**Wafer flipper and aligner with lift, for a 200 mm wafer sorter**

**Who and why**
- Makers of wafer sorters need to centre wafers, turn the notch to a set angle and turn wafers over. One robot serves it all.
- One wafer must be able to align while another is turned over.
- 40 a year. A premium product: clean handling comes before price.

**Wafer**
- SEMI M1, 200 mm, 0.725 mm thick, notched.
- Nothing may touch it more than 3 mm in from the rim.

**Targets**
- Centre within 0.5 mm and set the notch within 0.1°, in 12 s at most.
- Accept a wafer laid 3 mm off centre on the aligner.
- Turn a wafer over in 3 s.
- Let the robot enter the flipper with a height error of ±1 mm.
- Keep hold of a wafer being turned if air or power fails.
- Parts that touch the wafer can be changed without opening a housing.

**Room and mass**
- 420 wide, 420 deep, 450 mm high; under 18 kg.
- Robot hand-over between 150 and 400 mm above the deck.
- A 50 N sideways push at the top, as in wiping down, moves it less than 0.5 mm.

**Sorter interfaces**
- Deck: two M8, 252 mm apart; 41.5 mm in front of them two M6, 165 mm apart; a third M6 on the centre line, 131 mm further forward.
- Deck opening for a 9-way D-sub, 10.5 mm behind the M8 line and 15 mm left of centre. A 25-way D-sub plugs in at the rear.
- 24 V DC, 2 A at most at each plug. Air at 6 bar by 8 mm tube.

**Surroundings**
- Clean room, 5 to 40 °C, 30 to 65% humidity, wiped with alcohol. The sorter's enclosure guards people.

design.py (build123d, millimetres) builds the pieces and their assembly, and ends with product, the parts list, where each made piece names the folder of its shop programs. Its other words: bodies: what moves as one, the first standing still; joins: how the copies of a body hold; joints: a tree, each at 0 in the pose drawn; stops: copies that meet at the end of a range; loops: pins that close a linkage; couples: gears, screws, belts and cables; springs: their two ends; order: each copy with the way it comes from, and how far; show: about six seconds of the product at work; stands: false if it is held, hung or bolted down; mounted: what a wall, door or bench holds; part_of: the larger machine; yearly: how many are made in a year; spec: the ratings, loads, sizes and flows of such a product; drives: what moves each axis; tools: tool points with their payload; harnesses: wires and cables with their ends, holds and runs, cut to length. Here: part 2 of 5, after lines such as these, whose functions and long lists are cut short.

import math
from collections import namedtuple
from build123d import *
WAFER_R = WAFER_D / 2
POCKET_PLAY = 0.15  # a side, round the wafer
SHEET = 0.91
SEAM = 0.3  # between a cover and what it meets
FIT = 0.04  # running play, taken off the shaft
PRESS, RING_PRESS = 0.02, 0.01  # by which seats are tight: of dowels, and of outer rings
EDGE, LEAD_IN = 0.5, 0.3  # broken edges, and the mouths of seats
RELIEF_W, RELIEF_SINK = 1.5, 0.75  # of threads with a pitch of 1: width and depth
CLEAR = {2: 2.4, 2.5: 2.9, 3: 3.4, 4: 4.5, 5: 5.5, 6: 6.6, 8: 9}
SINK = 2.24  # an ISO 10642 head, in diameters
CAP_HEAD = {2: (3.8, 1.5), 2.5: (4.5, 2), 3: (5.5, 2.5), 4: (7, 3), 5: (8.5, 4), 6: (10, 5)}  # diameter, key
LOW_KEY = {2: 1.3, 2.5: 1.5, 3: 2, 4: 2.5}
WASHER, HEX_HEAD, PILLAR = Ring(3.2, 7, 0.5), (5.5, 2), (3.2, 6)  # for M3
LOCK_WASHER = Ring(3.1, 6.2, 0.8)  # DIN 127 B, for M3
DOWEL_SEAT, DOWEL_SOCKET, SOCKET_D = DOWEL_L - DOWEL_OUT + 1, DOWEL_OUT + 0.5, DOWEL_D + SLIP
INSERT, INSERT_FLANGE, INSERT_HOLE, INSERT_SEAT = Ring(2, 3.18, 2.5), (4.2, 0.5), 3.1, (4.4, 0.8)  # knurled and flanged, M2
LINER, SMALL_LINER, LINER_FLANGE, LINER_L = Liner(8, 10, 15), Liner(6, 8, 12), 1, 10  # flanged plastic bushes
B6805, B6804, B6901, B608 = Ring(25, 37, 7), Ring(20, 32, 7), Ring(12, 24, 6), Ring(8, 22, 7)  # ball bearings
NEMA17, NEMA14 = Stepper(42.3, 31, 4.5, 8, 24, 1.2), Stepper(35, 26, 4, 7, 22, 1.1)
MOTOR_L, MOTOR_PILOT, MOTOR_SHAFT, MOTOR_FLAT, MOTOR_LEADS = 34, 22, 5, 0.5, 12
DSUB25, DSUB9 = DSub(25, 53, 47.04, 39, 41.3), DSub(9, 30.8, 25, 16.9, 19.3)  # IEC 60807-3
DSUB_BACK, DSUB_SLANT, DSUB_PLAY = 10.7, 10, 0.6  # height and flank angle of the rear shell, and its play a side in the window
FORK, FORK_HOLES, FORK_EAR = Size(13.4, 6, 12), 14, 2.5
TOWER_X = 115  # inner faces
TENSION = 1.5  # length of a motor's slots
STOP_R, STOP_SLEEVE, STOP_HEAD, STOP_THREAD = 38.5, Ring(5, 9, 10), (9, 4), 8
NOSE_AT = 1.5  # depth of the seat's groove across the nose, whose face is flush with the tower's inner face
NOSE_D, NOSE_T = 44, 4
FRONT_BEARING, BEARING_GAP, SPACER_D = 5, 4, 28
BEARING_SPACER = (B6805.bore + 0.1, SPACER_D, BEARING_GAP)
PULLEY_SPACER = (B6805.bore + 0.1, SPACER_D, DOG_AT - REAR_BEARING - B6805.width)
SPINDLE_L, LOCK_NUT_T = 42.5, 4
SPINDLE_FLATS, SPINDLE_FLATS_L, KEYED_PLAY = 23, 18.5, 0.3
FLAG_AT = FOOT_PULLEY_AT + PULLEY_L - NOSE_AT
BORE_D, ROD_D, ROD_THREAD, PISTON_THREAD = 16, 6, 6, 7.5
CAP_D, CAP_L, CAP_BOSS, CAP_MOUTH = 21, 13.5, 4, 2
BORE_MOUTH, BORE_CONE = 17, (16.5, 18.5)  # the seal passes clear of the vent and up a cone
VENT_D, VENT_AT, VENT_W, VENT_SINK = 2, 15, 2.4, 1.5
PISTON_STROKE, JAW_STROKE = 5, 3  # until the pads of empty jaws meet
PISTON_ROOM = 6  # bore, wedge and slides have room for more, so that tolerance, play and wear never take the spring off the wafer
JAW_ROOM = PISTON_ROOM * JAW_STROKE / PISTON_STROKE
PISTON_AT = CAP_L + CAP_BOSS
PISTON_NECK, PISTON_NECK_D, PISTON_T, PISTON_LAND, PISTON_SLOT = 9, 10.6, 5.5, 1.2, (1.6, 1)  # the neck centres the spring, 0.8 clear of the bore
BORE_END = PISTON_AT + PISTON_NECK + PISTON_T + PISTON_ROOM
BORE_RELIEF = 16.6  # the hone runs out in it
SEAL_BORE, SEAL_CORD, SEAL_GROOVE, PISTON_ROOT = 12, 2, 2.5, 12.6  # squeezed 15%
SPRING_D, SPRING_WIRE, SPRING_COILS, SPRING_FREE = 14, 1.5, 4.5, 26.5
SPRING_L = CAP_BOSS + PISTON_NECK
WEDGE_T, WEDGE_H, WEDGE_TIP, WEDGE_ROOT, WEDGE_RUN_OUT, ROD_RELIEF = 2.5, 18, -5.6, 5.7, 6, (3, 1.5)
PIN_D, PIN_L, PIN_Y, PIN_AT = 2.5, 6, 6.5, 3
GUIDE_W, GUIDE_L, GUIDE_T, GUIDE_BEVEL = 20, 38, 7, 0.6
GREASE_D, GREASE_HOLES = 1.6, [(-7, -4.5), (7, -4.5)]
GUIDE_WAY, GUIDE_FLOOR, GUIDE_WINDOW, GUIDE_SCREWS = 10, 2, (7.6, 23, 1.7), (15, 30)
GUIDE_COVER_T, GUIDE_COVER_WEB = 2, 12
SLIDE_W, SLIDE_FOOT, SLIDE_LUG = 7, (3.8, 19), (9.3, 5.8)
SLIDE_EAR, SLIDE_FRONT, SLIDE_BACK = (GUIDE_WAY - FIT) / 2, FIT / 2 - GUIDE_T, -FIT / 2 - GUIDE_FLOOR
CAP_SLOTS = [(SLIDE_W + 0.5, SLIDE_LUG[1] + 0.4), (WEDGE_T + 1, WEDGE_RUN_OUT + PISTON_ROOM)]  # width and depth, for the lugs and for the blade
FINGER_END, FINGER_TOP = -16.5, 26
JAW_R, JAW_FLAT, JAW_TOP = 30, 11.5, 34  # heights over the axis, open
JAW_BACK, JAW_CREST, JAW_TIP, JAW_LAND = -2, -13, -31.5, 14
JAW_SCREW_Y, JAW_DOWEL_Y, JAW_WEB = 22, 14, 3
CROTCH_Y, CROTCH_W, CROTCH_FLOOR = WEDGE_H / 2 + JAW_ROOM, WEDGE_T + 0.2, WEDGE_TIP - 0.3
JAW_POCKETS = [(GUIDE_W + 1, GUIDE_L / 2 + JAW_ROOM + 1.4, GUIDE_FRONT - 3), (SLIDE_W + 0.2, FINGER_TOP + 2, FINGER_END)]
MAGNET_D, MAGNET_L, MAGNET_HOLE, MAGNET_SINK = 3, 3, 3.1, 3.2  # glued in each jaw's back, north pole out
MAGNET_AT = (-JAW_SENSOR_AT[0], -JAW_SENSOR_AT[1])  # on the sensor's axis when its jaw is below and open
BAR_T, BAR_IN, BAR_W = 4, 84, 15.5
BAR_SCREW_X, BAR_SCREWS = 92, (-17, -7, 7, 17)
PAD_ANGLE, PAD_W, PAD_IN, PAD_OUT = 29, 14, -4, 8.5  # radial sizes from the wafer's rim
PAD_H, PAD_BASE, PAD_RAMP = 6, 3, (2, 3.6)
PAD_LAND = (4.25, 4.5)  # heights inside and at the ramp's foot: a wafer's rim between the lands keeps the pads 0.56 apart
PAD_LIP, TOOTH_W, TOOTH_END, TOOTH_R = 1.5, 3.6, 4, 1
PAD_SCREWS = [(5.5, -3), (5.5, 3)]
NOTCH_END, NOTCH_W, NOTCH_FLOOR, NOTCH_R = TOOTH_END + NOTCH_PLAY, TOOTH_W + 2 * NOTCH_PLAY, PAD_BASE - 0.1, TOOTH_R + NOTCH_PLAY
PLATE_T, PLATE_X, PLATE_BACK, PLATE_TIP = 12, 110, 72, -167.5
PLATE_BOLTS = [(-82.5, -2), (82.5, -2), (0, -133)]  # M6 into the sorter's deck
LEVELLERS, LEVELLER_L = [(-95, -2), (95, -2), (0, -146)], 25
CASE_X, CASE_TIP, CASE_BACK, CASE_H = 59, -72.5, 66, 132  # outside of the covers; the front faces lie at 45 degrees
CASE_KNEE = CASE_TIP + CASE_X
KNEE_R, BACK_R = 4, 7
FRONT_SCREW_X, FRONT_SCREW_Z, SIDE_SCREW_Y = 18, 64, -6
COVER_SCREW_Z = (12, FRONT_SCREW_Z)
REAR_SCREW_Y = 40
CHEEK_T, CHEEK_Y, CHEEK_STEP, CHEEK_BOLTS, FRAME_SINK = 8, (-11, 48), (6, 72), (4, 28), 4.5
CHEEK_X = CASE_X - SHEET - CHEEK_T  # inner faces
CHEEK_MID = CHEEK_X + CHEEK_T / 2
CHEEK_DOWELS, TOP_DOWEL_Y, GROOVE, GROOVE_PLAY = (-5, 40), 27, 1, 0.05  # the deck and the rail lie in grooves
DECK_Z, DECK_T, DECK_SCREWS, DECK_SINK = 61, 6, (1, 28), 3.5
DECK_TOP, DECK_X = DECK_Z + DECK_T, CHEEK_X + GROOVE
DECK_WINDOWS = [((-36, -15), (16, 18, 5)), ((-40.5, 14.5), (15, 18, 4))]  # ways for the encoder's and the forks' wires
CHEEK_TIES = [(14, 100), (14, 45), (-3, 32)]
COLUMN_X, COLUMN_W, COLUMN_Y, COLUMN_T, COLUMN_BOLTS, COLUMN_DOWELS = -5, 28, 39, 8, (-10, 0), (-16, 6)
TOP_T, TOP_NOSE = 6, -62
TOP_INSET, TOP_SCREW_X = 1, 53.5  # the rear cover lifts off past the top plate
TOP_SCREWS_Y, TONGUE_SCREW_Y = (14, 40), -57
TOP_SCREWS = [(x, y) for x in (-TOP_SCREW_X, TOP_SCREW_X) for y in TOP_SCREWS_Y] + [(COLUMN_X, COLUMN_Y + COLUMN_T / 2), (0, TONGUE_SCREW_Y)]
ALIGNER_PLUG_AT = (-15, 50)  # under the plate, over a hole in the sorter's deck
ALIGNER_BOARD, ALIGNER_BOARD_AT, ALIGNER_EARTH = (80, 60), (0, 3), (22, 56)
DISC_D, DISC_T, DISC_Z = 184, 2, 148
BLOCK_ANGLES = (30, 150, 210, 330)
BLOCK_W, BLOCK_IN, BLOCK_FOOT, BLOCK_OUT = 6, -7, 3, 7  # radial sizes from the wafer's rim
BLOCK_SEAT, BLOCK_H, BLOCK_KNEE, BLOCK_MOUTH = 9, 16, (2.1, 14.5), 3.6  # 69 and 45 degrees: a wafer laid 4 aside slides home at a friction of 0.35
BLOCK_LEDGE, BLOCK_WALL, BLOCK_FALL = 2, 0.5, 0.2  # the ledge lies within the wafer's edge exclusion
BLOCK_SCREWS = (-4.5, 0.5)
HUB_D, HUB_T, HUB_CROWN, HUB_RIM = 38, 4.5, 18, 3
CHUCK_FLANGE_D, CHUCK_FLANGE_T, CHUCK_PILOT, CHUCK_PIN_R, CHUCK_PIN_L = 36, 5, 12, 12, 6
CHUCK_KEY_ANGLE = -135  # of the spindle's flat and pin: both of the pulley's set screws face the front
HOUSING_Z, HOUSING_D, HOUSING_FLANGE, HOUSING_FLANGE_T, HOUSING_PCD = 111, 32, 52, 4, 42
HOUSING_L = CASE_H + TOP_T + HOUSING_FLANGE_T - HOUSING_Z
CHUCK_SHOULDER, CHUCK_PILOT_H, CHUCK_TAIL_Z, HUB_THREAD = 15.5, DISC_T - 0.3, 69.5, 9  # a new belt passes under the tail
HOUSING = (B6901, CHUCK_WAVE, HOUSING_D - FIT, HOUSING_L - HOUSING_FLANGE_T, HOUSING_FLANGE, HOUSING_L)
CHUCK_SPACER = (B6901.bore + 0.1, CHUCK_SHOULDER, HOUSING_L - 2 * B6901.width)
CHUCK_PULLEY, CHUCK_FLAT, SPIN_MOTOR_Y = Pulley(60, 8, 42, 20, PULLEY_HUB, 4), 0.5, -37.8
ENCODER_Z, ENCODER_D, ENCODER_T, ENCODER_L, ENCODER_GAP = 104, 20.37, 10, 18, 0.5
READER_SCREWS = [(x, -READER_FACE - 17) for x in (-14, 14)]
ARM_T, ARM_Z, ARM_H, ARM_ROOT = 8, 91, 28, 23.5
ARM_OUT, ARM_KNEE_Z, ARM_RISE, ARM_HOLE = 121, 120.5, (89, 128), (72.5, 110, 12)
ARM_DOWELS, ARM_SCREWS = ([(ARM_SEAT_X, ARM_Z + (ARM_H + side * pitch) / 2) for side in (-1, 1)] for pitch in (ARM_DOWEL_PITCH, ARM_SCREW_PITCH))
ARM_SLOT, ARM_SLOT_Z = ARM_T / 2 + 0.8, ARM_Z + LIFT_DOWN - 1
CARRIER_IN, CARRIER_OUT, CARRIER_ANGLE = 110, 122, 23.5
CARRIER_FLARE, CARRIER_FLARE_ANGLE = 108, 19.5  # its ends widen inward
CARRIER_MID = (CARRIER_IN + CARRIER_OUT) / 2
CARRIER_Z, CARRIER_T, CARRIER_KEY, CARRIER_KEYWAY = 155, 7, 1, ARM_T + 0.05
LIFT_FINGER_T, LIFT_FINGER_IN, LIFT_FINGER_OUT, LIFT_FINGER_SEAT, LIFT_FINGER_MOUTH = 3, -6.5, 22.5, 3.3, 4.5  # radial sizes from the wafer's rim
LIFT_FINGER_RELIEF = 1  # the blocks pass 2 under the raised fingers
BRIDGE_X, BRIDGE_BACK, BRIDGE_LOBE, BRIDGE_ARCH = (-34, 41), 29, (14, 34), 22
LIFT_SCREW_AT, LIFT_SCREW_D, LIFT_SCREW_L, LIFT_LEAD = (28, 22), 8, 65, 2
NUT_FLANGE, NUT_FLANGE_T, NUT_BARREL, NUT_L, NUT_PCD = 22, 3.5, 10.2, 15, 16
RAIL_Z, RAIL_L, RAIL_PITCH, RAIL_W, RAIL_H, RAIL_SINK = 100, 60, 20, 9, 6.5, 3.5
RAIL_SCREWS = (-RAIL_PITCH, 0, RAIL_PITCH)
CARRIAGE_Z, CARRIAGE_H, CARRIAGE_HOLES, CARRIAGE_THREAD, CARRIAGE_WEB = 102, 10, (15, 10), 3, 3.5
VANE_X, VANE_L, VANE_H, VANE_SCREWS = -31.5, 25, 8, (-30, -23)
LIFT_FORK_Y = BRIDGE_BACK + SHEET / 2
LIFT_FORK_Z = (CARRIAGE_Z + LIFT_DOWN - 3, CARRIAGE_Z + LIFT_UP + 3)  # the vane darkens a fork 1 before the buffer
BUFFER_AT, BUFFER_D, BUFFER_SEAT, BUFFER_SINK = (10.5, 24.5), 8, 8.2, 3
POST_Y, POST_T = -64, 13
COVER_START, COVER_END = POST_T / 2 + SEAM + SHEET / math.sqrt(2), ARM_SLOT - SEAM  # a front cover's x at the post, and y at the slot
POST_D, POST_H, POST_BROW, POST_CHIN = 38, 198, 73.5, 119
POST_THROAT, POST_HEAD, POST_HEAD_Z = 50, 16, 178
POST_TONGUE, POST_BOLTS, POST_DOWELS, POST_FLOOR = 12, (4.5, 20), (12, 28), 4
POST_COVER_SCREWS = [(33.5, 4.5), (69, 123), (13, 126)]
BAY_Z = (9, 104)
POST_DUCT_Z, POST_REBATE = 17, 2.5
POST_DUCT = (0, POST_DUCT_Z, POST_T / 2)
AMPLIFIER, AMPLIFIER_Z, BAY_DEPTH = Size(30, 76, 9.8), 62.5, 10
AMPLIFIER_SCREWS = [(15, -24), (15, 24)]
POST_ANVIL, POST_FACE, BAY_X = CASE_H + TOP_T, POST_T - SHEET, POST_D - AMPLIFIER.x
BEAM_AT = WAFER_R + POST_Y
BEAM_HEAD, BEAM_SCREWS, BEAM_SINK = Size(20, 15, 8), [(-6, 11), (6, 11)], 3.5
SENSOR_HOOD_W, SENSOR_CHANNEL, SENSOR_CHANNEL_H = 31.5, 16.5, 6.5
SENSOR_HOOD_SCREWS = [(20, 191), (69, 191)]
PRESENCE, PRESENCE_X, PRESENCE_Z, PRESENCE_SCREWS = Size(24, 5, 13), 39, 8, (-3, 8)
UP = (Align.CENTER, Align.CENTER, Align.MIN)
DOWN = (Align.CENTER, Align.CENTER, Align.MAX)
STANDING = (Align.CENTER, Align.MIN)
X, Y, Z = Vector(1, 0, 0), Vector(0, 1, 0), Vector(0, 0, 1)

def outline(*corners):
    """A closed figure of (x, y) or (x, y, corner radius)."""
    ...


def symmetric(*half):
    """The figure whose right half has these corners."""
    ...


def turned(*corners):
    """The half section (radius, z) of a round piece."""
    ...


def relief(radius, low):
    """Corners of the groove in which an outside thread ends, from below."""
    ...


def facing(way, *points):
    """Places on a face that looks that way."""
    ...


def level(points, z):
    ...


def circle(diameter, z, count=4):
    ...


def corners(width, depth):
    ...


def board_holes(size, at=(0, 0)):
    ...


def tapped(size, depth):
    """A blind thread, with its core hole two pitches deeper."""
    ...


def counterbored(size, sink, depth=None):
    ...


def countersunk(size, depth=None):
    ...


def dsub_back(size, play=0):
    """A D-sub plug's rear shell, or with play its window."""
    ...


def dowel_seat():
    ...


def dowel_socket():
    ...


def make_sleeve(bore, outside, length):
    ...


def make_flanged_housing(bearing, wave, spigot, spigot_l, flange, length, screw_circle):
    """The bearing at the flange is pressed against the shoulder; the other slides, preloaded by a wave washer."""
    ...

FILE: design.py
def make_flip_spindle():
    """Bored and honed from its nose, it is the gripper's cylinder. M25 x 1 and an M5 port at its tail."""
    seat, cap, (mouth, cone), run_out = B6805.bore / 2, CAP_D / 2, BORE_CONE, BORE_END - RELIEF_W
    with BuildPart() as spindle:
        revolve(turned((cap + CAP_MOUTH, -NOSE_AT), (NOSE_D / 2, -NOSE_AT), (NOSE_D / 2, NOSE_T), (SPACER_D / 2, NOSE_T), (SPACER_D / 2, FRONT_BEARING),
                       (seat, FRONT_BEARING), *relief(seat, FLAG_AT - RELIEF_W), (seat, SPINDLE_L - EDGE), (seat - EDGE, SPINDLE_L), (5 / 2, SPINDLE_L),
                       (5 / 2, BORE_END), (BORE_RELIEF / 2, BORE_END), (BORE_RELIEF / 2, run_out), (BORE_D / 2, run_out), (BORE_D / 2, cone),
                       (BORE_MOUTH / 2, mouth), (BORE_MOUTH / 2, CAP_L), (cap, CAP_L), (cap, CAP_MOUTH - NOSE_AT)))
        Box(GUIDE_W, NOSE_D, NOSE_AT, align=DOWN, mode=Mode.SUBTRACT)  # it centres and squares the jaw guide
        with Locations(*[(0, side * SPINDLE_FLATS, SPINDLE_L) for side in (-1, 1)]):
            Box(B6805.bore, SPINDLE_FLATS, SPINDLE_FLATS_L, align=DOWN, mode=Mode.SUBTRACT)  # for stop dog, set screw and flag
        with BuildSketch(Plane.YZ.offset(seat)):
            with Locations((0, (VENT_AT + SPINDLE_L) / 2)):
                SlotCenterToCenter(SPINDLE_L - VENT_AT, VENT_W, rotation=90)
        extrude(amount=-VENT_SINK, mode=Mode.SUBTRACT)  # the spring's room breathes into the tower, under bearing, pulley and nut
        with Locations(*facing(X, (seat, 0, VENT_AT))):
            Cylinder(VENT_D / 2, seat, align=DOWN, mode=Mode.SUBTRACT)
        with Locations(*corners(*GUIDE_SCREWS)):
            Hole(2.5 / 2, NOSE_T)
    return spindle.part


def make_bearing_spacer():
    return make_sleeve(*BEARING_SPACER)


def make_pulley_spacer():
    return make_sleeve(*PULLEY_SPACER)


def make_piston():
    """Air drives it open until its neck meets the cap; the spring drives it back and closes the jaws."""
    neck, land, root, low, top = PISTON_NECK_D / 2, (BORE_D - FIT) / 2, PISTON_ROOT / 2, PISTON_NECK + PISTON_LAND, PISTON_NECK + PISTON_T
    with BuildPart() as piston:
        revolve(turned((0, 0), (neck, 0), (neck, PISTON_NECK), (land, PISTON_NECK), (land, low), (root, low), (root, low + SEAL_GROOVE),
                       (land, low + SEAL_GROOVE), (land, top), (0, top)))
        with Locations(*facing(-Z, (0, 0, 0))):
            tapped(4, PISTON_THREAD)
        with Locations((0, 0, top)):
            Box(BORE_D, *PISTON_SLOT, align=DOWN, mode=Mode.SUBTRACT)  # takes a screwdriver, and lets the air over its face
    return piston.part


def make_cylinder_cap():
    """It closes the spindle's nose under the jaw guide, seats and centres the spring and is the rod's bush."""
    land, boss = (CAP_D - FIT) / 2, PISTON_NECK_D / 2
    with BuildPart() as cap:
        revolve(turned((ROD_D / 2, 0), (land, 0), (land, CAP_L - LEAD_IN), (land - LEAD_IN, CAP_L), (boss, CAP_L), (boss, PISTON_AT), (ROD_D / 2, PISTON_AT)))
        for width, depth in CAP_SLOTS:
            Box(width, CAP_D, depth, align=UP, mode=Mode.SUBTRACT)
    return cap.part


def make_return_spring():
    return make_sleeve(SPRING_D - 2 * SPRING_WIRE, SPRING_D, SPRING_L)


def wedge_slots():
    """Across the blade, and along the rod."""
    slant = math.degrees(math.atan2(PISTON_STROKE, JAW_STROKE))
    with BuildSketch() as slots:
        for side in (-1, 1):
            with Locations((side * (PIN_Y - JAW_ROOM / 2), PIN_AT - PISTON_ROOM / 2)):
                SlotCenterToCenter(math.hypot(PISTON_ROOM, JAW_ROOM) + 0.4, PIN_D + 0.05, rotation=side * slant)
    return slots.sketch


def make_wedge():
    """A blade with two slanted slots, on a rod that ends in M4; drawn back, it closes the jaws."""
    rod, (neck, groove), tip = (ROD_D - FIT) / 2, ROD_RELIEF, PISTON_AT + ROD_THREAD
    with BuildPart() as wedge:
        with Locations((0, 0, WEDGE_TIP)):
            Box(WEDGE_T, WEDGE_H, WEDGE_ROOT - WEDGE_TIP, align=UP)
        extrude(Plane.YZ * wedge_slots(), WEDGE_T, both=True, mode=Mode.SUBTRACT)
        revolve(turned((0, WEDGE_ROOT), (rod, WEDGE_ROOT), (rod, PISTON_AT), (neck / 2, PISTON_AT), (neck / 2, PISTON_AT + groove),
                       (4 / 2, PISTON_AT + groove), (4 / 2, tip), (0, tip)))
        chamfer(wedge.edges().group_by(Axis.Z)[-1], EDGE)
        with GridLocations(WEDGE_T + ROD_D, 1, 2, 1):
            Box(ROD_D, ROD_D, WEDGE_RUN_OUT, align=UP, mode=Mode.SUBTRACT)  # the blade's flats run out on the rod
    return wedge.part


def make_jaw_guide():
    """A hardened channel: the floor and both flanks of the slides' way are ground in one piece."""
    with BuildPart() as guide:
        Box(GUIDE_W - FIT, GUIDE_L, GUIDE_T, align=DOWN)
        chamfer(guide.edges().filter_by(Axis.Y).group_by(Axis.Z)[0], GUIDE_BEVEL)
        chamfer(guide.edges().filter_by(Axis.Y).group_by(Axis.Z)[-1], LEAD_IN)
        with Locations((0, 0, -GUIDE_FLOOR)):
            Box(GUIDE_WAY, GUIDE_L, GUIDE_T, align=DOWN, mode=Mode.SUBTRACT)
        with BuildSketch():
            RectangleRounded(*GUIDE_WINDOW)
        extrude(amount=-GUIDE_FLOOR, mode=Mode.SUBTRACT)  # for the wedge and the slides' lugs
        with Locations(*corners(*GUIDE_SCREWS)):
            Hole(CLEAR[2.5] / 2)
        with Locations(*facing(X, *[(0, y, z) for y, z in GREASE_HOLES])):
            Hole(GREASE_D / 2)  # grease reaches the slides here
    return guide.part


def make_guide_cover():
    """Hardened and ground, it keeps the slides in the guide and closes it toward the wafer; their toes bear under its web through the whole stroke."""
    with BuildPart() as cover:
        with BuildSketch():
            RectangleRounded(GUIDE_W, GUIDE_L, 1)
            with GridLocations(1, GUIDE_COVER_WEB + GUIDE_L, 1, 2):
                RectangleRounded(SLIDE_W + 2 * EDGE, GUIDE_L, EDGE, mode=Mode.SUBTRACT)
            with Locations(*corners(*GUIDE_SCREWS)):
                Circle(CLEAR[2.5] / 2, mode=Mode.SUBTRACT)
        extrude(amount=GUIDE_COVER_T)
    return cover.part


def make_slide_foot(stock=0):
    """Toe and heel are rounded; the faces that run may carry stock for the grinder."""
    low, high = SLIDE_FOOT
    with BuildPart() as foot:
        with BuildSketch(Plane.YZ):
            with Locations(((low + high) / 2, (SLIDE_FRONT + SLIDE_BACK) / 2)):
                RectangleRounded(high - low, SLIDE_BACK - SLIDE_FRONT + 2 * stock, EDGE + stock)
        extrude(amount=SLIDE_EAR + stock, both=True)
    return foot.part


def slide_profile(stock=0):
    """Lug, foot and finger, from the side."""
    (low, high), (lug_y, lug_z), front, back = SLIDE_FOOT, SLIDE_LUG, SLIDE_FRONT - stock, SLIDE_BACK + stock
    return outline((low, lug_z), (low, front, EDGE + stock), (JAW_FLAT, front, 1.5), (JAW_FLAT, FINGER_END), (FINGER_TOP, FINGER_END), (FINGER_TOP, SLIDE_FRONT),
                   (high, SLIDE_FRONT, 1.5), (high, back, EDGE + stock), (lug_y, back, 1.3), (lug_y, lug_z))


def make_jaw_slide():
    """The upper one, open, about the guide's seat."""
    foot, (_, lug_z), front, back = make_slide_foot(), SLIDE_LUG, SLIDE_FRONT, SLIDE_BACK
    with BuildPart() as slide:
        add(foot)
        extrude(Plane.XZ * symmetric((SLIDE_EAR, front), (SLIDE_EAR, back - LEAD_IN), (SLIDE_EAR - LEAD_IN, back)), GUIDE_L, both=True,
                mode=Mode.INTERSECT)  # clear of the guide's corners
        extrude(Plane.YZ * slide_profile(), SLIDE_W / 2, both=True)
        with BuildSketch(Plane.XY.offset(lug_z)):
            SlotCenterToCenter(2 * CROTCH_Y, CROTCH_W, rotation=90)
        extrude(amount=CROTCH_FLOOR - lug_z, mode=Mode.SUBTRACT)  # straddles the wedge
        with Locations(*facing(X, (0, PIN_Y, PIN_AT))):
            Hole((PIN_D - PRESS) / 2)
        with Locations(*facing(-Z, (0, JAW_SCREW_Y, FINGER_END))):
            Hole(2.5 / 2)
        with Locations(*facing(-Z, (0, JAW_DOWEL_Y, FINGER_END))):
            Hole((2.5 - PRESS) / 2, 3.5)
    return slide.part


def make_jaw():
    """The upper one, open, about the guide's seat."""
    with BuildPart() as jaw:
        with Locations((0, JAW_TOP - JAW_R, JAW_TIP)):
            Cylinder(JAW_R, JAW_BACK - JAW_TIP, align=UP)
        chamfer(jaw.edges().group_by(Axis.Z)[-1], EDGE)
        split(bisect_by=Plane((0, JAW_FLAT, 0), z_dir=Y))
        split(bisect_by=Plane((0, JAW_LAND, JAW_TIP), z_dir=(0, JAW_TIP - JAW_CREST, JAW_TOP - JAW_LAND)))
        for width, top, floor in JAW_POCKETS:
            with BuildSketch():
                RectangleRounded(width, top, 2.5, align=STANDING)
            extrude(amount=floor, mode=Mode.SUBTRACT)
        with Locations(*facing(-Z, (0, JAW_SCREW_Y, JAW_TIP))):
            counterbored(2.5, FINGER_END - JAW_WEB - JAW_TIP)
        with Locations((0, JAW_DOWEL_Y)):
            Hole(2.5 / 2)
        with Locations((*MAGNET_AT, JAW_BACK)):
            Hole(MAGNET_HOLE / 2, MAGNET_SINK)
        with Locations(*facing(-Y, *[(x, JAW_FLAT, BAR_SCREW_X - TOWER_X - NOSE_AT) for x in BAR_SCREWS])):
            tapped(3, 5)
    return jaw.part


def pad_place(side):
    """A pad's origin, on the wafer's rim, from the wafer's centre."""
    return Rot(Z=side * PAD_ANGLE) * Pos(WAFER_R, 0, 0)


def make_jaw_bar():
    """Origin in the middle of its inner edge; the pads lie on top, flush with its ends."""
    centre, lean = Pos(-BAR_IN, 0, 0), math.tan(math.radians(PAD_ANGLE))
    tip, nose = ((centre * pad_place(1) * Pos(x, PAD_W / 2, 0)).position for x in (PAD_OUT, PAD_IN))
    half = [(BAR_W, tip.Y - (BAR_W - tip.X) / lean), (tip.X, tip.Y), (nose.X, nose.Y), (0, nose.Y + nose.X / lean, 3.5)]
    with BuildPart() as bar:
        extrude(outline(*half, *[(x, -y, *radius) for x, y, *radius in half[::-1]]), BAR_T)
        with Locations(*level([(BAR_SCREW_X - BAR_IN, y) for y in BAR_SCREWS], BAR_T)):
            countersunk(3)
        with Locations(*[centre * pad_place(side) * Pos(x, y, 0) * Rot(X=180) for side in (-1, 1) for x, y in PAD_SCREWS]):
            countersunk(2)
    return bar.part


def pad_profile():
    """The land falls inward, so that only the wafer's rim touches it; the ramp leads a wafer that is laid aside onto it."""
    (foot, crest), (low, high) = PAD_RAMP, PAD_LAND
    return Plane.XZ * outline((PAD_IN, 0), (PAD_OUT, 0), (PAD_OUT, PAD_H), (crest, PAD_H), (foot, high), (PAD_IN, low))


def make_tooth_pad():
    """Its lip faces the land of the fork pad opposite, and its tooth enters that pad's notch; with no wafer, that pad's top stops on its base."""
    half = [(PAD_OUT, PAD_W), (PAD_LIP, PAD_W), (PAD_LIP, TOOTH_W / 2, TOOTH_R), (TOOTH_END, TOOTH_W / 2, TOOTH_R)]
    with BuildPart() as pad:
        extrude(pad_profile(), PAD_W / 2, both=True)
        extrude(Plane.XY.offset(PAD_BASE) * outline(*half, *[(x, -y, *radius) for x, y, *radius in half[::-1]]), PAD_H, mode=Mode.SUBTRACT)
        with Locations(*level(PAD_SCREWS, PAD_BASE)):
            CounterBoreHole(INSERT_HOLE / 2, INSERT_SEAT[0] / 2, INSERT_SEAT[1])  # the inserts' flanges clamp it on the bar
    return pad.part


def make_fork_pad():
    with BuildPart() as pad:
        extrude(pad_profile(), PAD_W / 2, both=True)
        with BuildSketch(Plane.XY.offset(NOTCH_FLOOR)):
            with Locations((PAD_IN, 0)):
                RectangleRounded(2 * (NOTCH_END - PAD_IN), NOTCH_W, NOTCH_R)
        extrude(amount=PAD_H, mode=Mode.SUBTRACT)
        with Locations(*PAD_SCREWS):
            Hole(2 / 2)
    return pad.part


# ================================================================ aligner frame and covers
def frame_bolts(z):
    """Under the cheeks and the post."""
    return facing(-Z, *[(x, y, z) for x in (-CHEEK_MID, CHEEK_MID) for y in CHEEK_BOLTS], *[(0, POST_Y - d, z) for d in POST_BOLTS])


def base_dowels():
    """Under the cheeks and the post."""
    return level([(x, y) for x in (CHEEK_MID, -CHEEK_MID) for y in CHEEK_DOWELS] + [(0, POST_Y - d) for d in POST_DOWELS], 0)


def make_aligner_base():
    """Its top lies on z = 0."""
    window = dsub_back(DSUB9, DSUB_PLAY)
    with BuildPart() as base:
        extrude(symmetric((0, PLATE_TIP, 20), (PLATE_X, PLATE_TIP + PLATE_X, 20), (PLATE_X, PLATE_BACK, 20)), -PLATE_T)
        chamfer(base.edges().group_by(Axis.Z)[-1], 1)
        with Locations(*PLATE_BOLTS):
            counterbored(6, 6.5)
        with Locations(*LEVELLERS):
            Hole(6 / 2)
        with Locations(*board_holes(ALIGNER_BOARD, ALIGNER_BOARD_AT), ALIGNER_EARTH):
            tapped(3, 7)
        with Locations(*base_dowels()):
            dowel_seat()
        with Locations(*frame_bolts(-PLATE_T)):
            counterbored(4, FRAME_SINK)
        with BuildSketch():
            with Locations(ALIGNER_PLUG_AT):
                add(window, rotation=180)  # D-sub 9
                with GridLocations(DSUB9.locks, 1, 2, 1):
                    Circle(3 / 2)
        extrude(amount=-PLATE_T, mode=Mode.SUBTRACT)
    return base.part


def make_cheek(side):
    """Its inner face lies on x = 0; side is 1 on the right."""
    (front, back), (step_y, step_z) = CHEEK_Y, CHEEK_STEP
    outer, middle = side * CHEEK_T, side * CHEEK_T / 2
    with BuildPart() as cheek:
        extrude(Plane.YZ * outline((front, 0), (back, 0), (back, CASE_H), (step_y, CASE_H), (step_y, step_z, 2), (front, step_z)), outer)
        with Locations((0, 0, DECK_Z)):
            Box(2 * GROOVE, 2 * back, DECK_T + GROOVE_PLAY, align=UP, mode=Mode.SUBTRACT)
        with Locations(*facing(-Z, *[(middle, y, 0) for y in CHEEK_DOWELS])):
            dowel_socket()
        with Locations((middle, TOP_DOWEL_Y, CASE_H)):
            dowel_seat()
        with Locations(*facing(X * side, *[(outer, y, DECK_Z + DECK_T / 2) for y in DECK_SCREWS])):
            counterbored(3, DECK_SINK)
        with Locations(*facing(X, *[(0, y, z) for y in (SIDE_SCREW_Y, REAR_SCREW_Y) for z in COVER_SCREW_Z])):
            Hole(3 / 2)
        with Locations(*facing(-Z, *[(middle, y, 0) for y in CHEEK_BOLTS])):
            tapped(4, 10)
        with Locations(*level([(side * (TOP_SCREW_X - CHEEK_X), y) for y in TOP_SCREWS_Y], CASE_H)):
            tapped(3, 7.5)
        if side < 0:  # the lift's light forks, and the saddles of the wiring
            with Locations(*facing(X, *[(0, y, z) for y, z in CHEEK_TIES])):
                Hole(3 / 2)
            with Locations(*facing(X, *[(0, LIFT_FORK_Y, z + end * FORK_HOLES / 2) for z in LIFT_FORK_Z for end in (-1, 1)])):
                Hole(2 / 2)
    return cheek.part


def make_right_cheek():
    return make_cheek(1)


def make_left_cheek():
    return make_cheek(-1)


def front_screw(side, under=0):
    """The place of the screw in a slanted front face, so far under the cover's outside."""
    return facing((side, -1, 0), (side * FRONT_SCREW_X, CASE_TIP + FRONT_SCREW_X, FRONT_SCREW_Z))[0] * Pos(0, 0, -under)


def make_motor_deck():
    tip = CASE_TIP + SHEET * math.sqrt(2)
    with BuildPart() as deck:
        with BuildSketch():
            add(symmetric((TOP_NOSE - tip, TOP_NOSE), (DECK_X, tip + DECK_X), (DECK_X, COLUMN_Y + COLUMN_T)))
            with Locations(LIFT_SCREW_AT):
                Circle(MOTOR_PILOT / 2 + 0.05, mode=Mode.SUBTRACT)
                with GridLocations(NEMA17.holes, NEMA17.holes, 2, 2):
                    Circle(CLEAR[3] / 2, mode=Mode.SUBTRACT)
            with Locations((0, SPIN_MOTOR_Y)):
                SlotCenterToCenter(TENSION, MOTOR_PILOT + 0.1, rotation=90, mode=Mode.SUBTRACT)
                with PolarLocations(NEMA14.holes / math.sqrt(2), 4, rotate=False):
                    SlotCenterToCenter(TENSION, CLEAR[3], rotation=90, mode=Mode.SUBTRACT)
            for at, window in DECK_WINDOWS:
                with Locations(at):
                    RectangleRounded(*window, mode=Mode.SUBTRACT)
        extrude(amount=DECK_T)
        with Locations(*[(x, COLUMN_Y + COLUMN_T / 2) for x in COLUMN_BOLTS]):
            Hole(CLEAR[4] / 2)
        with Locations(*[(x, COLUMN_Y + COLUMN_T / 2) for x in COLUMN_DOWELS]):
            Hole(SOCKET_D / 2)
        with Locations((*BUFFER_AT, DECK_T)):
            Hole(BUFFER_SEAT / 2, BUFFER_SINK)
        for side in (-1, 1):
            with Locations(*facing(X * side, *[(side * DECK_X, y, DECK_T / 2) for y in DECK_SCREWS]), Pos(0, 0, -DECK_Z) * front_screw(side, SHEET)):
                tapped(3, 7.5)
    return deck.part


def make_lift_column():
    """The rail lies on y = 0, in a groove that sets it upright."""
    tall = CASE_H - DECK_TOP
    with BuildPart() as column:
        with Locations((COLUMN_X, (COLUMN_T - GROOVE) / 2)):
            Box(COLUMN_W, COLUMN_T + GROOVE, tall, align=UP)
        Box(RAIL_W + GROOVE_PLAY, GROOVE, tall, align=(Align.CENTER, Align.MAX, Align.MIN), mode=Mode.SUBTRACT)
        with Locations(*facing(-Z, *[(x, COLUMN_T / 2, 0) for x in COLUMN_DOWELS])):
            dowel_seat()
        with Locations(*facing(-Y, *[(0, 0, RAIL_Z - DECK_TOP + z) for z in RAIL_SCREWS])):
            Hole(3 / 2)
        with Locations(*facing(-Z, *[(x, COLUMN_T / 2, 0) for x in COLUMN_BOLTS])):
            tapped(4, 7.5)
        with Locations((COLUMN_X, COLUMN_T / 2, tall)):
            tapped(3, 7.5)
    return column.part


def make_top_plate():
    side = CASE_X - TOP_INSET
    with BuildPart() as plate:
        extrude(symmetric((TOP_NOSE - CASE_TIP, TOP_NOSE), (side, CASE_TIP + side, KNEE_R), (side, CASE_BACK - TOP_INSET, BACK_R)), TOP_T)
        chamfer(plate.edges().group_by(Axis.Z)[-1], EDGE)
        Hole(HOUSING_D / 2)
        with Locations(*circle(HOUSING_PCD, 0), *level(READER_SCREWS, 0)):
            Hole(3 / 2)
        with Locations(*level(TOP_SCREWS, TOP_T)):
            countersunk(3)
        with Locations(*facing(-Z, (CHEEK_MID, TOP_DOWEL_Y, 0), (-CHEEK_MID, TOP_DOWEL_Y, 0))):
            dowel_socket()
        with Locations(*facing(-Z, (*BUFFER_AT, 0))):
            Hole(BUFFER_SEAT / 2, BUFFER_SINK)
    return plate.part


def make_right_cover():
    """From the post round the knee to the lift arm's slot."""
    lean, start, end = SHEET / math.sqrt(2), COVER_START, COVER_END
    with BuildPart() as cover:
        extrude(Plane.XY.offset(SEAM) * outline((start, CASE_TIP + start), (CASE_X, CASE_KNEE, KNEE_R), (CASE_X, end), (CASE_X - SHEET, end),
                                                (CASE_X - SHEET, CASE_KNEE + 2 * lean - SHEET, KNEE_R - SHEET), (start - lean, CASE_TIP + start + lean)), CASE_H - 2 * SEAM)
        with Locations((CASE_X, 0, ARM_SLOT_Z)):
            Box(4, 2 * ARM_SLOT, CASE_H, align=UP, mode=Mode.SUBTRACT)
        with Locations(front_screw(1), *facing(X, *[(CASE_X, SIDE_SCREW_Y, z) for z in COVER_SCREW_Z])):
            Hole(CLEAR[3] / 2, 2)
    return cover.part


def make_left_cover():
    with BuildPart() as cover:
        add(make_right_cover())
        mirror(about=Plane.YZ, mode=Mode.REPLACE)
    return cover.part


def make_rear_cover():
    """A U, from one lift arm's slot round to the other's."""
    with BuildPart() as cover:
        extrude(Plane.XY.offset(SEAM) * symmetric((CASE_X - SHEET, CASE_BACK - SHEET, BACK_R - SHEET), (CASE_X - SHEET, ARM_SLOT),
                                                  (CASE_X, ARM_SLOT), (CASE_X, CASE_BACK, BACK_R)), CASE_H - 2 * SEAM)
        with Locations(*facing(X, *[(0, REAR_SCREW_Y, z) for z in COVER_SCREW_Z])):
            Hole(CLEAR[3] / 2)
    return cover.part


# ================================================================ chuck
def make_chuck_housing():
    return make_flanged_housing(*HOUSING, HOUSING_PCD)


def make_chuck_spindle():
    """The disc lies on z = 0; M12 x 1 under the lower bearing."""
    tail, step, shoulder = CHUCK_TAIL_Z - DISC_Z, ENCODER_Z - DISC_Z, HOUSING_Z + HOUSING_L - DISC_Z
    end, seat, pilot = CHUCK_PULLEY.bore / 2, B6901.bore / 2, (CHUCK_PILOT - FIT) / 2
    with BuildPart() as spindle:
        revolve(turned((0, tail), (end - EDGE, tail), (end, tail + EDGE), (end, step), (seat - EDGE, step), (seat, step + EDGE),
                       *relief(seat, HOUSING_Z - DISC_Z), (seat, shoulder), (CHUCK_SHOULDER / 2, shoulder), (CHUCK_SHOULDER / 2, -CHUCK_FLANGE_T),
                       (CHUCK_FLANGE_D / 2, -CHUCK_FLANGE_T), (CHUCK_FLANGE_D / 2, 0), (pilot, 0), (pilot, CHUCK_PILOT_H), (0, CHUCK_PILOT_H)))
        with Locations((end - CHUCK_FLAT, 0, tail)):
            Box(end, 2 * end, step - tail, align=(Align.MIN, Align.CENTER, Align.MIN), mode=Mode.SUBTRACT)  # for the set screws of pulley and encoder
        with Locations((0, 0, CHUCK_PILOT_H)):
            tapped(4, HUB_THREAD)
        with Locations((CHUCK_PIN_R, 0)):
            Hole((3 - PRESS) / 2)
    return spindle.part


def make_chuck_spacer():
    return make_sleeve(*CHUCK_SPACER)


def make_chuck_disc():
    with BuildPart() as disc:
        with BuildSketch() as plan:
            Circle(DISC_D / 2)
            for angle in BLOCK_ANGLES[:2]:
                Rectangle(2 * (WAFER_R + BLOCK_FOOT), BLOCK_W, rotation=angle)
            fillet([v for v in plan.vertices() if math.hypot(v.X, v.Y) < DISC_D / 2 + 1 and abs(v.Y) > 1], 4)
        extrude(amount=DISC_T)
        Hole(CHUCK_PILOT / 2)
        with PolarLocations(CHUCK_PIN_R, 1, CHUCK_KEY_ANGLE):
            Hole(3 / 2)
        with Locations(*[Rot(Z=angle) * Pos(WAFER_R + x, 0, 0) for angle in BLOCK_ANGLES for x in BLOCK_SCREWS]):
            Hole(2.2 / 2)
    return disc.part

def make_hub_cap():
    with BuildPart() as cap:
        revolve(turned((0, 0), (HUB_D / 2, 0), (HUB_D / 2, HUB_RIM), (HUB_CROWN / 2, HUB_T), (0, HUB_T)))
        with Locations((0, 0, HUB_T)):
            countersunk(4)
    return cap.part


def make_chuck_block():
    """The ramps centre the wafer, and the seat falls inward so that only its rim touches: wafer pocket 200."""
    with BuildPart() as block:
        extrude(Plane.XZ * outline((BLOCK_IN, 0), (BLOCK_FOOT, 0), (BLOCK_OUT, BLOCK_SEAT), (BLOCK_OUT, BLOCK_H), (BLOCK_MOUTH, BLOCK_H), BLOCK_KNEE,
                                   (POCKET_PLAY, BLOCK_SEAT + BLOCK_WALL), (POCKET_PLAY, BLOCK_SEAT), (-BLOCK_LEDGE, BLOCK_SEAT),
                                   (BLOCK_IN, BLOCK_SEAT - BLOCK_FALL)), BLOCK_W / 2, both=True)
        with Locations(*facing(-Z, *[(x, 0, 0) for x in BLOCK_SCREWS])):
            tapped(2, 5)
    return block.part


# ================================================================ lift
def make_lift_bridge():
    """It passes behind the chuck's drive and joins arms, carriage and nut."""
    (left, right), (lobe_x, lobe_y), front = BRIDGE_X, BRIDGE_LOBE, ARM_T / 2
    with BuildPart() as bridge:
        with BuildSketch():
            add(outline((left, front), (right, front), (right, lobe_y, 4), (lobe_x, lobe_y), (lobe_x, BRIDGE_BACK, 3.5), (left, BRIDGE_BACK)))
            Circle(BRIDGE_ARCH, mode=Mode.SUBTRACT)
            with Locations(LIFT_SCREW_AT):
                Circle(NUT_BARREL / 2 + 0.1, mode=Mode.SUBTRACT)
        extrude(amount=ARM_H)
        with Locations(*[Pos(*LIFT_SCREW_AT, 0) * place * Rot(X=180) for place in circle(NUT_PCD, 0)]):
            tapped(3, 8)
        with Locations(*facing(-Y, *[(side * x, front, z - ARM_Z) for side in (-1, 1) for x, z in ARM_SCREWS])):
            tapped(4, 9.2)
        with Locations(*facing(-Y, *[(side * x, front, z - ARM_Z) for side in (-1, 1) for x, z in ARM_DOWELS])):
            dowel_seat()
        with Locations(*facing(-Y, *[(x, front, CARRIAGE_Z - ARM_Z + z) for x, z in corners(*CARRIAGE_HOLES)])):
            counterbored(3, BRIDGE_BACK - CARRIAGE_WEB - front)
        with Locations(*facing(Y, *[(x, BRIDGE_BACK, CARRIAGE_Z - ARM_Z) for x in VANE_SCREWS])):
            tapped(2.5, 6.5)
    return bridge.part


def make_lift_vane():
    with BuildPart() as vane:
        with BuildSketch():
            RectangleRounded(VANE_L, VANE_H, 1)
            with Locations(*[(x - VANE_X, 0) for x in VANE_SCREWS]):
                Circle(CLEAR[2.5] / 2, mode=Mode.SUBTRACT)
        extrude(amount=SHEET)
    return vane.part


def make_lift_arm():
    """x from the chuck's axis, y from its lower edge."""
    top, (rise_x, rise_z), (hole_x, hole_z, hole_d) = CARRIER_Z + CARRIER_KEY - ARM_Z, ARM_RISE, ARM_HOLE
    with BuildPart() as arm:
        extrude(outline((ARM_ROOT, 0), (CASE_X, 0), (ARM_OUT, ARM_KNEE_Z - ARM_Z, 10), (ARM_OUT, top), (CARRIER_IN, top),
                        (CARRIER_IN, rise_z - ARM_Z, 3.5), (rise_x, ARM_H, 20), (ARM_ROOT, ARM_H)), ARM_T / 2, both=True)
        with Locations((hole_x, hole_z - ARM_Z)):
            Hole(hole_d / 2)
        with Locations(*[(x, z - ARM_Z) for x, z in ARM_SCREWS]):
            Hole(CLEAR[4] / 2)
        with Locations(*[(x, z - ARM_Z) for x, z in ARM_DOWELS]):
            Hole(SOCKET_D / 2)
        with Locations(*facing(Y, (CARRIER_MID, top, 0))):
            tapped(3, 7.5)
    return arm.part


def make_lift_carrier():
    """An arc about the chuck's axis, keyed on the arm's end."""
    def at(radius, angle):
        return (Pos(-CARRIER_MID, 0, 0) * Rot(Z=angle) * Pos(radius, 0, 0)).position

    with BuildPart() as carrier:
        with BuildSketch():
            with BuildLine():
                for radius, angle in ((CARRIER_OUT, CARRIER_ANGLE), (CARRIER_IN, CARRIER_FLARE_ANGLE)):
                    ThreePointArc(at(radius, -angle), at(radius, 0), at(radius, angle))
                for end in (-1, 1):
                    Polyline(at(CARRIER_OUT, end * CARRIER_ANGLE), at(CARRIER_FLARE, end * CARRIER_ANGLE), at(CARRIER_IN, end * CARRIER_FLARE_ANGLE))
            make_face()
        extrude(amount=CARRIER_T, dir=Z)
        Box(20, CARRIER_KEYWAY, CARRIER_KEY, align=UP, mode=Mode.SUBTRACT)
        with Locations((0, 0, CARRIER_T)):
            countersunk(3)
        with Locations(*[Pos(-CARRIER_MID, 0, 0) * finger_screw(end, 0) for end in (-1, 1)]):
            tapped(2.5, 6.5)
    return carrier.part


def finger_screw(end, out):
    """On a carrier's end face, or so far out from it."""
    return Rot(Z=end * CARRIER_ANGLE) * facing(Y * end, (CARRIER_MID, end * out, CARRIER_T / 2))[0]


def make_lift_finger():
    with BuildPart() as finger:
        with BuildSketch():
            add(outline((LIFT_FINGER_IN, LIFT_FINGER_RELIEF), (CARRIER_FLARE - WAFER_R, LIFT_FINGER_RELIEF, 1.6), (CARRIER_IN - WAFER_R, 0), (LIFT_FINGER_OUT, 0),
                        (LIFT_FINGER_OUT, CARRIER_T), (LIFT_FINGER_MOUTH, CARRIER_T), (1, LIFT_FINGER_SEAT, 1.6), (LIFT_FINGER_IN, LIFT_FINGER_SEAT - 0.6)))
            with Locations((CARRIER_MID - WAFER_R - 1, CARRIER_T / 2)):
                SlotCenterToCenter(6, CLEAR[2.5], mode=Mode.SUBTRACT)
        extrude(amount=LIFT_FINGER_T / 2, both=True)
    return finger.part


# ================================================================ sensor post
def post_flank():
    """The corners that the post and its cover share, from the throat round to the chin."""
    return (POST_THROAT, POST_ANVIL, 2), (0, POST_ANVIL), (0, 0), (POST_D, 0), (POST_D, BAY_Z[1], 2), (POST_BROW, POST_CHIN)


def post_pockets():
    """Each with the height of its floor; the presence sensor's wires pass behind the amplifier in the rebate."""
    (low, high), sill, out = BAY_Z, POST_DUCT_Z + 4.5, POST_D + 8
    near, far = BEAM_AT - BEAM_HEAD.x / 2 - 2, BEAM_AT + BEAM_HEAD.x / 2 + 1
    riser_in, riser_out = POST_THROAT + 5, POST_BROW - 9.5
    return {
        "cover's seat": (POST_FACE, outline((-2 * POST_TONGUE, -10), (POST_BROW + 10, -10), (POST_BROW + 10, POST_HEAD_Z), (-2 * POST_TONGUE, POST_HEAD_Z))),
        "amplifier's bay": (POST_FACE - BAY_DEPTH, outline((BAY_X, low, 2), (out, low), (out, high), (BAY_X, high, 2))),
        "rebate": (POST_FACE - POST_REBATE, outline((BAY_X - POST_REBATE, sill, 2), (near, sill), (near, high), (BAY_X - POST_REBATE, high, 2))),
        "heads' seats and wire way": (POST_FLOOR, outline(
            (near, high - 4), (near + 10, high - 4), (near + 10, high + 5, 2), (riser_out, POST_CHIN + 3, 2), (riser_out, POST_H - 4, 2), (near, POST_H - 4, 2),
            (near, POST_HEAD_Z - 4), (far, POST_HEAD_Z - 4), (far, POST_HEAD_Z + 6), (riser_in, POST_HEAD_Z + 6, 3), (riser_in, POST_ANVIL - 6, 3),
            (far, POST_ANVIL - 6), (far, POST_ANVIL + 4), (near, POST_ANVIL + 4))),
    }


def post_profile():
    throat, heel, *foot = post_flank()
    return outline(throat, heel, (0, CASE_H, 2), (-POST_TONGUE, CASE_H), (-POST_TONGUE, CASE_H - POST_TONGUE), (0, CASE_H - POST_TONGUE, 2), *foot,
                   (POST_BROW, POST_H, 2), (POST_HEAD, POST_H), (POST_HEAD, POST_HEAD_Z), (POST_THROAT, POST_HEAD_Z, 2))


def amplifier_screws():
    """In the post's right flank, outside the housing."""
    return facing(-Z, *[(BAY_X + x, AMPLIFIER_Z + y, 0) for x, y in AMPLIFIER_SCREWS])


def make_sensor_post():
    """x forward from its back, y up; it is pocketed from the left, which is the top here."""
    with BuildPart() as post:
        extrude(post_profile(), POST_T)
        for floor, pocket in post_pockets().values():
            extrude(Plane.XY.offset(floor) * pocket, POST_T, mode=Mode.SUBTRACT)
        with Locations(*facing(-X, POST_DUCT)):
            Hole(SMALL_LINER.outside / 2, BAY_X)  # the wires pass into the housing
        with Locations(*facing(-Y, *[(x, 0, POST_T / 2) for x in POST_BOLTS])):
            tapped(4, 9.6)
        with Locations(*facing(-Y, *[(x, 0, POST_T / 2) for x in POST_DOWELS])):
            dowel_socket()
        with Locations(*facing(Y, (POST_Y - TONGUE_SCREW_Y, CASE_H, POST_T / 2))):
            tapped(3, 7.5)
        with Locations(*level(POST_COVER_SCREWS, POST_FACE)):
            tapped(3, 6.5)
        with Locations(*[(BEAM_AT + x, z) for x, y in BEAM_SCREWS for z in (POST_HEAD_Z + y, POST_ANVIL - y)]):
            Hole(2.5 / 2)
        with Locations(*facing(-Z, *[(x, y, 0) for x, y in SENSOR_HOOD_SCREWS]), *amplifier_screws()):
            countersunk(2.5)
    return post.part


def make_post_cover():
    with BuildPart() as cover:
        extrude(outline(*post_flank(), (POST_BROW, POST_HEAD_Z - SEAM), (POST_THROAT, POST_HEAD_Z - SEAM)), SHEET)
        with Locations(*POST_COVER_SCREWS):
            Hole(CLEAR[3] / 2)
    return cover.part


def hood_pockets():
    """Each with its depth, seen from below."""
    pockets = {"channel": (POST_HEAD - 4, POST_BROW - 8, SENSOR_CHANNEL_H), "sensor's seat": (POST_HEAD + 9, POST_BROW - 10, SENSOR_CHANNEL_H + PRESENCE.y)}
    return {name: (depth, outline((back, -4), (front, -4), (front, SENSOR_CHANNEL, 2.5), (back, SENSOR_CHANNEL, 2.5))) for name, (back, front, depth) in pockets.items()}


def make_sensor_hood():
    """As the post lies; y from its underside, z from the post's side."""
    tall, under = POST_H - POST_HEAD_Z, Plane((0, 0, 0), x_dir=X, z_dir=-Y)
    roof = SENSOR_CHANNEL_H + PRESENCE.y
    with BuildPart() as hood:
        extrude(outline((POST_HEAD, 0), (POST_BROW, 0), (POST_BROW, tall, 2), (POST_HEAD, tall)), SENSOR_HOOD_W)
        chamfer(hood.edges().group_by(Axis.Z)[-1], EDGE)
        for depth, pocket in hood_pockets().values():
            extrude(under * pocket, -depth, mode=Mode.SUBTRACT)
        with Locations(*facing(-Z, *[(x, y - POST_HEAD_Z, 0) for x, y in SENSOR_HOOD_SCREWS])):
            tapped(2.5, 8)
        with Locations(*facing(-Y, *[(PRESENCE_X + x, roof, PRESENCE_Z) for x in PRESENCE_SCREWS])):
            tapped(2, 4.5)
    return hood.part


# ================================================================ bought parts
def hexagon(across_flats, z):
    with BuildSketch(Plane.XY.offset(z)) as figure:
        RegularPolygon(across_flats / 2, 6, major_radius=False)
    return figure.sketch


def make_cap_screw(size, length):
    head, key = CAP_HEAD[size]
    with BuildPart() as screw:
        Cylinder(head / 2, size, align=UP)
        chamfer(screw.edges().group_by(Axis.Z)[-1], size / 10)
        Cylinder(size / 2, length, align=DOWN)
        extrude(hexagon(key, size), -0.55 * size, mode=Mode.SUBTRACT)
    return screw.part


def make_hex_screw(length):
    """M3, for a spanner from the side where a key has no room."""
    with BuildPart() as screw:
        extrude(hexagon(HEX_HEAD[0], 0), HEX_HEAD[1])
        Cylinder(3 / 2, length, align=DOWN)
    return screw.part


def make_countersunk_screw(size, length):
    with BuildPart() as screw:
        revolve(turned((0, -length), (size / 2, -length), (size / 2, -0.62 * size), (SINK * size / 2, 0), (0, 0)))
        extrude(hexagon(LOW_KEY[size], 0), -0.44 * size, mode=Mode.SUBTRACT)
    return screw.part


def make_button_screw(size, length):
    rim, top = (0.95 * size, 0.08 * size), (0.4 * size, 0.55 * size)
    with BuildPart() as screw:
        with BuildSketch(Plane.XZ):
            with BuildLine():
                Polyline(top, (0, top[1]), (0, -length), (size / 2, -length), (size / 2, 0), (rim[0], 0), rim)
                RadiusArc(top, rim, size)
            make_face()
        revolve()
        extrude(hexagon(LOW_KEY[size], top[1]), -0.33 * size, mode=Mode.SUBTRACT)
    return screw.part


def make_pan_screw(size, length):
    with BuildPart() as screw:
        revolve(turned((0, -length), (size / 2, -length), (size / 2, 0), (size, 0), (size, 0.8 * size, size / 2), (0, 0.8 * size)))
        with Locations(Pos(0, 0, 0.8 * size), Pos(0, 0, 0.8 * size) * Rot(Z=90)):
            Box(0.9 * size, size / 4, size / 2, align=DOWN, mode=Mode.SUBTRACT)
    return screw.part


def make_set_screw(size, length):
    with BuildPart() as screw:
        Cylinder(size / 2, length, align=DOWN)
        chamfer(screw.edges().filter_by(GeomType.CIRCLE), size / 10)
        extrude(hexagon(size / 2, 0), -size / 2, mode=Mode.SUBTRACT)
    return screw.part


def make_shoulder_screw():
    """M4; its shoulder seats on z = 0."""
    (head, height), (shoulder, _, length) = STOP_HEAD, STOP_SLEEVE
    with BuildPart() as screw:
        revolve(turned((0, -STOP_THREAD), (4 / 2, -STOP_THREAD), (4 / 2, -2), (1.5, -2), (1.5, 0), (shoulder / 2, 0), (shoulder / 2, length),
                       (head / 2, length), (head / 2, length + height), (0, length + height)))
        ends = screw.edges().filter_by(GeomType.CIRCLE).sort_by(Axis.Z)
        chamfer([ends[0], ends[-1]], 0.4)
        extrude(hexagon(LOW_KEY[4], length + height), -2, mode=Mode.SUBTRACT)
    return screw.part


def make_dowel(diameter, length):
    with BuildPart() as dowel:
        Cylinder(diameter / 2, length, align=UP)
        chamfer(dowel.edges().filter_by(GeomType.CIRCLE), diameter / 10)
    return dowel.part


def make_thin_nut(size, across_flats, height):
    with BuildPart() as nut:
        extrude(hexagon(across_flats, 0), height)
        Hole(size / 2)
    return nut.part


def make_insert():
    """Its flange bears on z = 0."""
    flange, thick = INSERT_FLANGE
    with BuildPart() as insert:
        Cylinder(INSERT.outside / 2, INSERT.width - thick, align=DOWN)
        Cylinder(flange / 2, thick, align=UP)
        Hole(INSERT.bore / 2)
    return insert.part


def make_lock_washer():
    """Pressed flat."""
    with BuildPart() as washer:
        add(make_sleeve(*LOCK_WASHER))
        with Locations(Pos(LOCK_WASHER.outside / 2, 0, LOCK_WASHER.width / 2) * Rot(X=30)):
            Box(LOCK_WASHER.outside, 0.25, 4 * LOCK_WASHER.width, mode=Mode.SUBTRACT)
    return washer.part


def make_serrated_washer(size):
    """Pressed flat; it is ribbed on both faces."""
    with BuildPart() as washer:
        add(make_sleeve(*size))
        with Locations((0, 0, 0), (0, 0, size.width)):
            with PolarLocations(0, 8, angular_range=180):
                Box(size.outside, size.width, size.width / 2, mode=Mode.SUBTRACT)
    return washer.part


def make_wave_washer(size):
    """Three waves, at their fitted height over z = 0."""
    rise, turns = (size.fitted - size.sheet) / 2, [math.radians(angle) for angle in range(0, 360, 10)]
    rims = [Edge.make_spline([(d / 2 * math.cos(a), d / 2 * math.sin(a), rise * (1 + math.cos(3 * a))) for a in turns], periodic=True) for d in (size.bore, size.outside)]
    with BuildPart() as washer:
        extrude(Face.make_surface_from_curves(*rims), size.sheet, dir=Z)
    return washer.part


def make_liner(size):
    """It keeps wires and hoses off a hole's edge; its flange bears on z = 0."""
    with BuildPart() as liner:
        Cylinder(size.outside / 2, LINER_L - LINER_FLANGE, align=DOWN)
        chamfer(liner.edges().group_by(Axis.Z)[0], EDGE)
        Cylinder(size.flange / 2, LINER_FLANGE, align=UP)
        Hole(size.bore / 2)
        chamfer(liner.edges().group_by(Axis.Z)[-1], LEAD_IN)
    return liner.part


def make_buffer(height):
    with BuildPart() as buffer:
        Cylinder(BUFFER_D / 2, height, align=UP)
        fillet(buffer.edges().group_by(Axis.Z)[-1], 0.8)
    return buffer.part


def make_o_ring():
    with BuildPart() as ring:
        Torus((SEAL_BORE + SEAL_CORD) / 2, SEAL_CORD / 2)
    return ring.part


def make_inner_ring(bore, outside, width):
    return make_sleeve(bore, bore + 0.32 * (outside - bore), width)


def make_outer_ring(bore, outside, width):
    """With its balls and seals."""
    inside, land = bore / 2 + 0.16 * (outside - bore) + 0.05, outside / 2 - 0.16 * (outside - bore)
    with BuildPart() as ring:
        revolve(turned((land, 0), (outside / 2, 0), (outside / 2, width), (land, width), (land, width - 0.3), (inside, width - 0.3), (inside, 0.3), (land, 0.3)))
    return ring.part


def motor_holes(motor):
    return corners(motor.holes, motor.holes)


def motor_outlet(motor):
    """The height at which the leads leave the rear cap."""
    return 0.6 * (motor.front + 1) - MOTOR_L
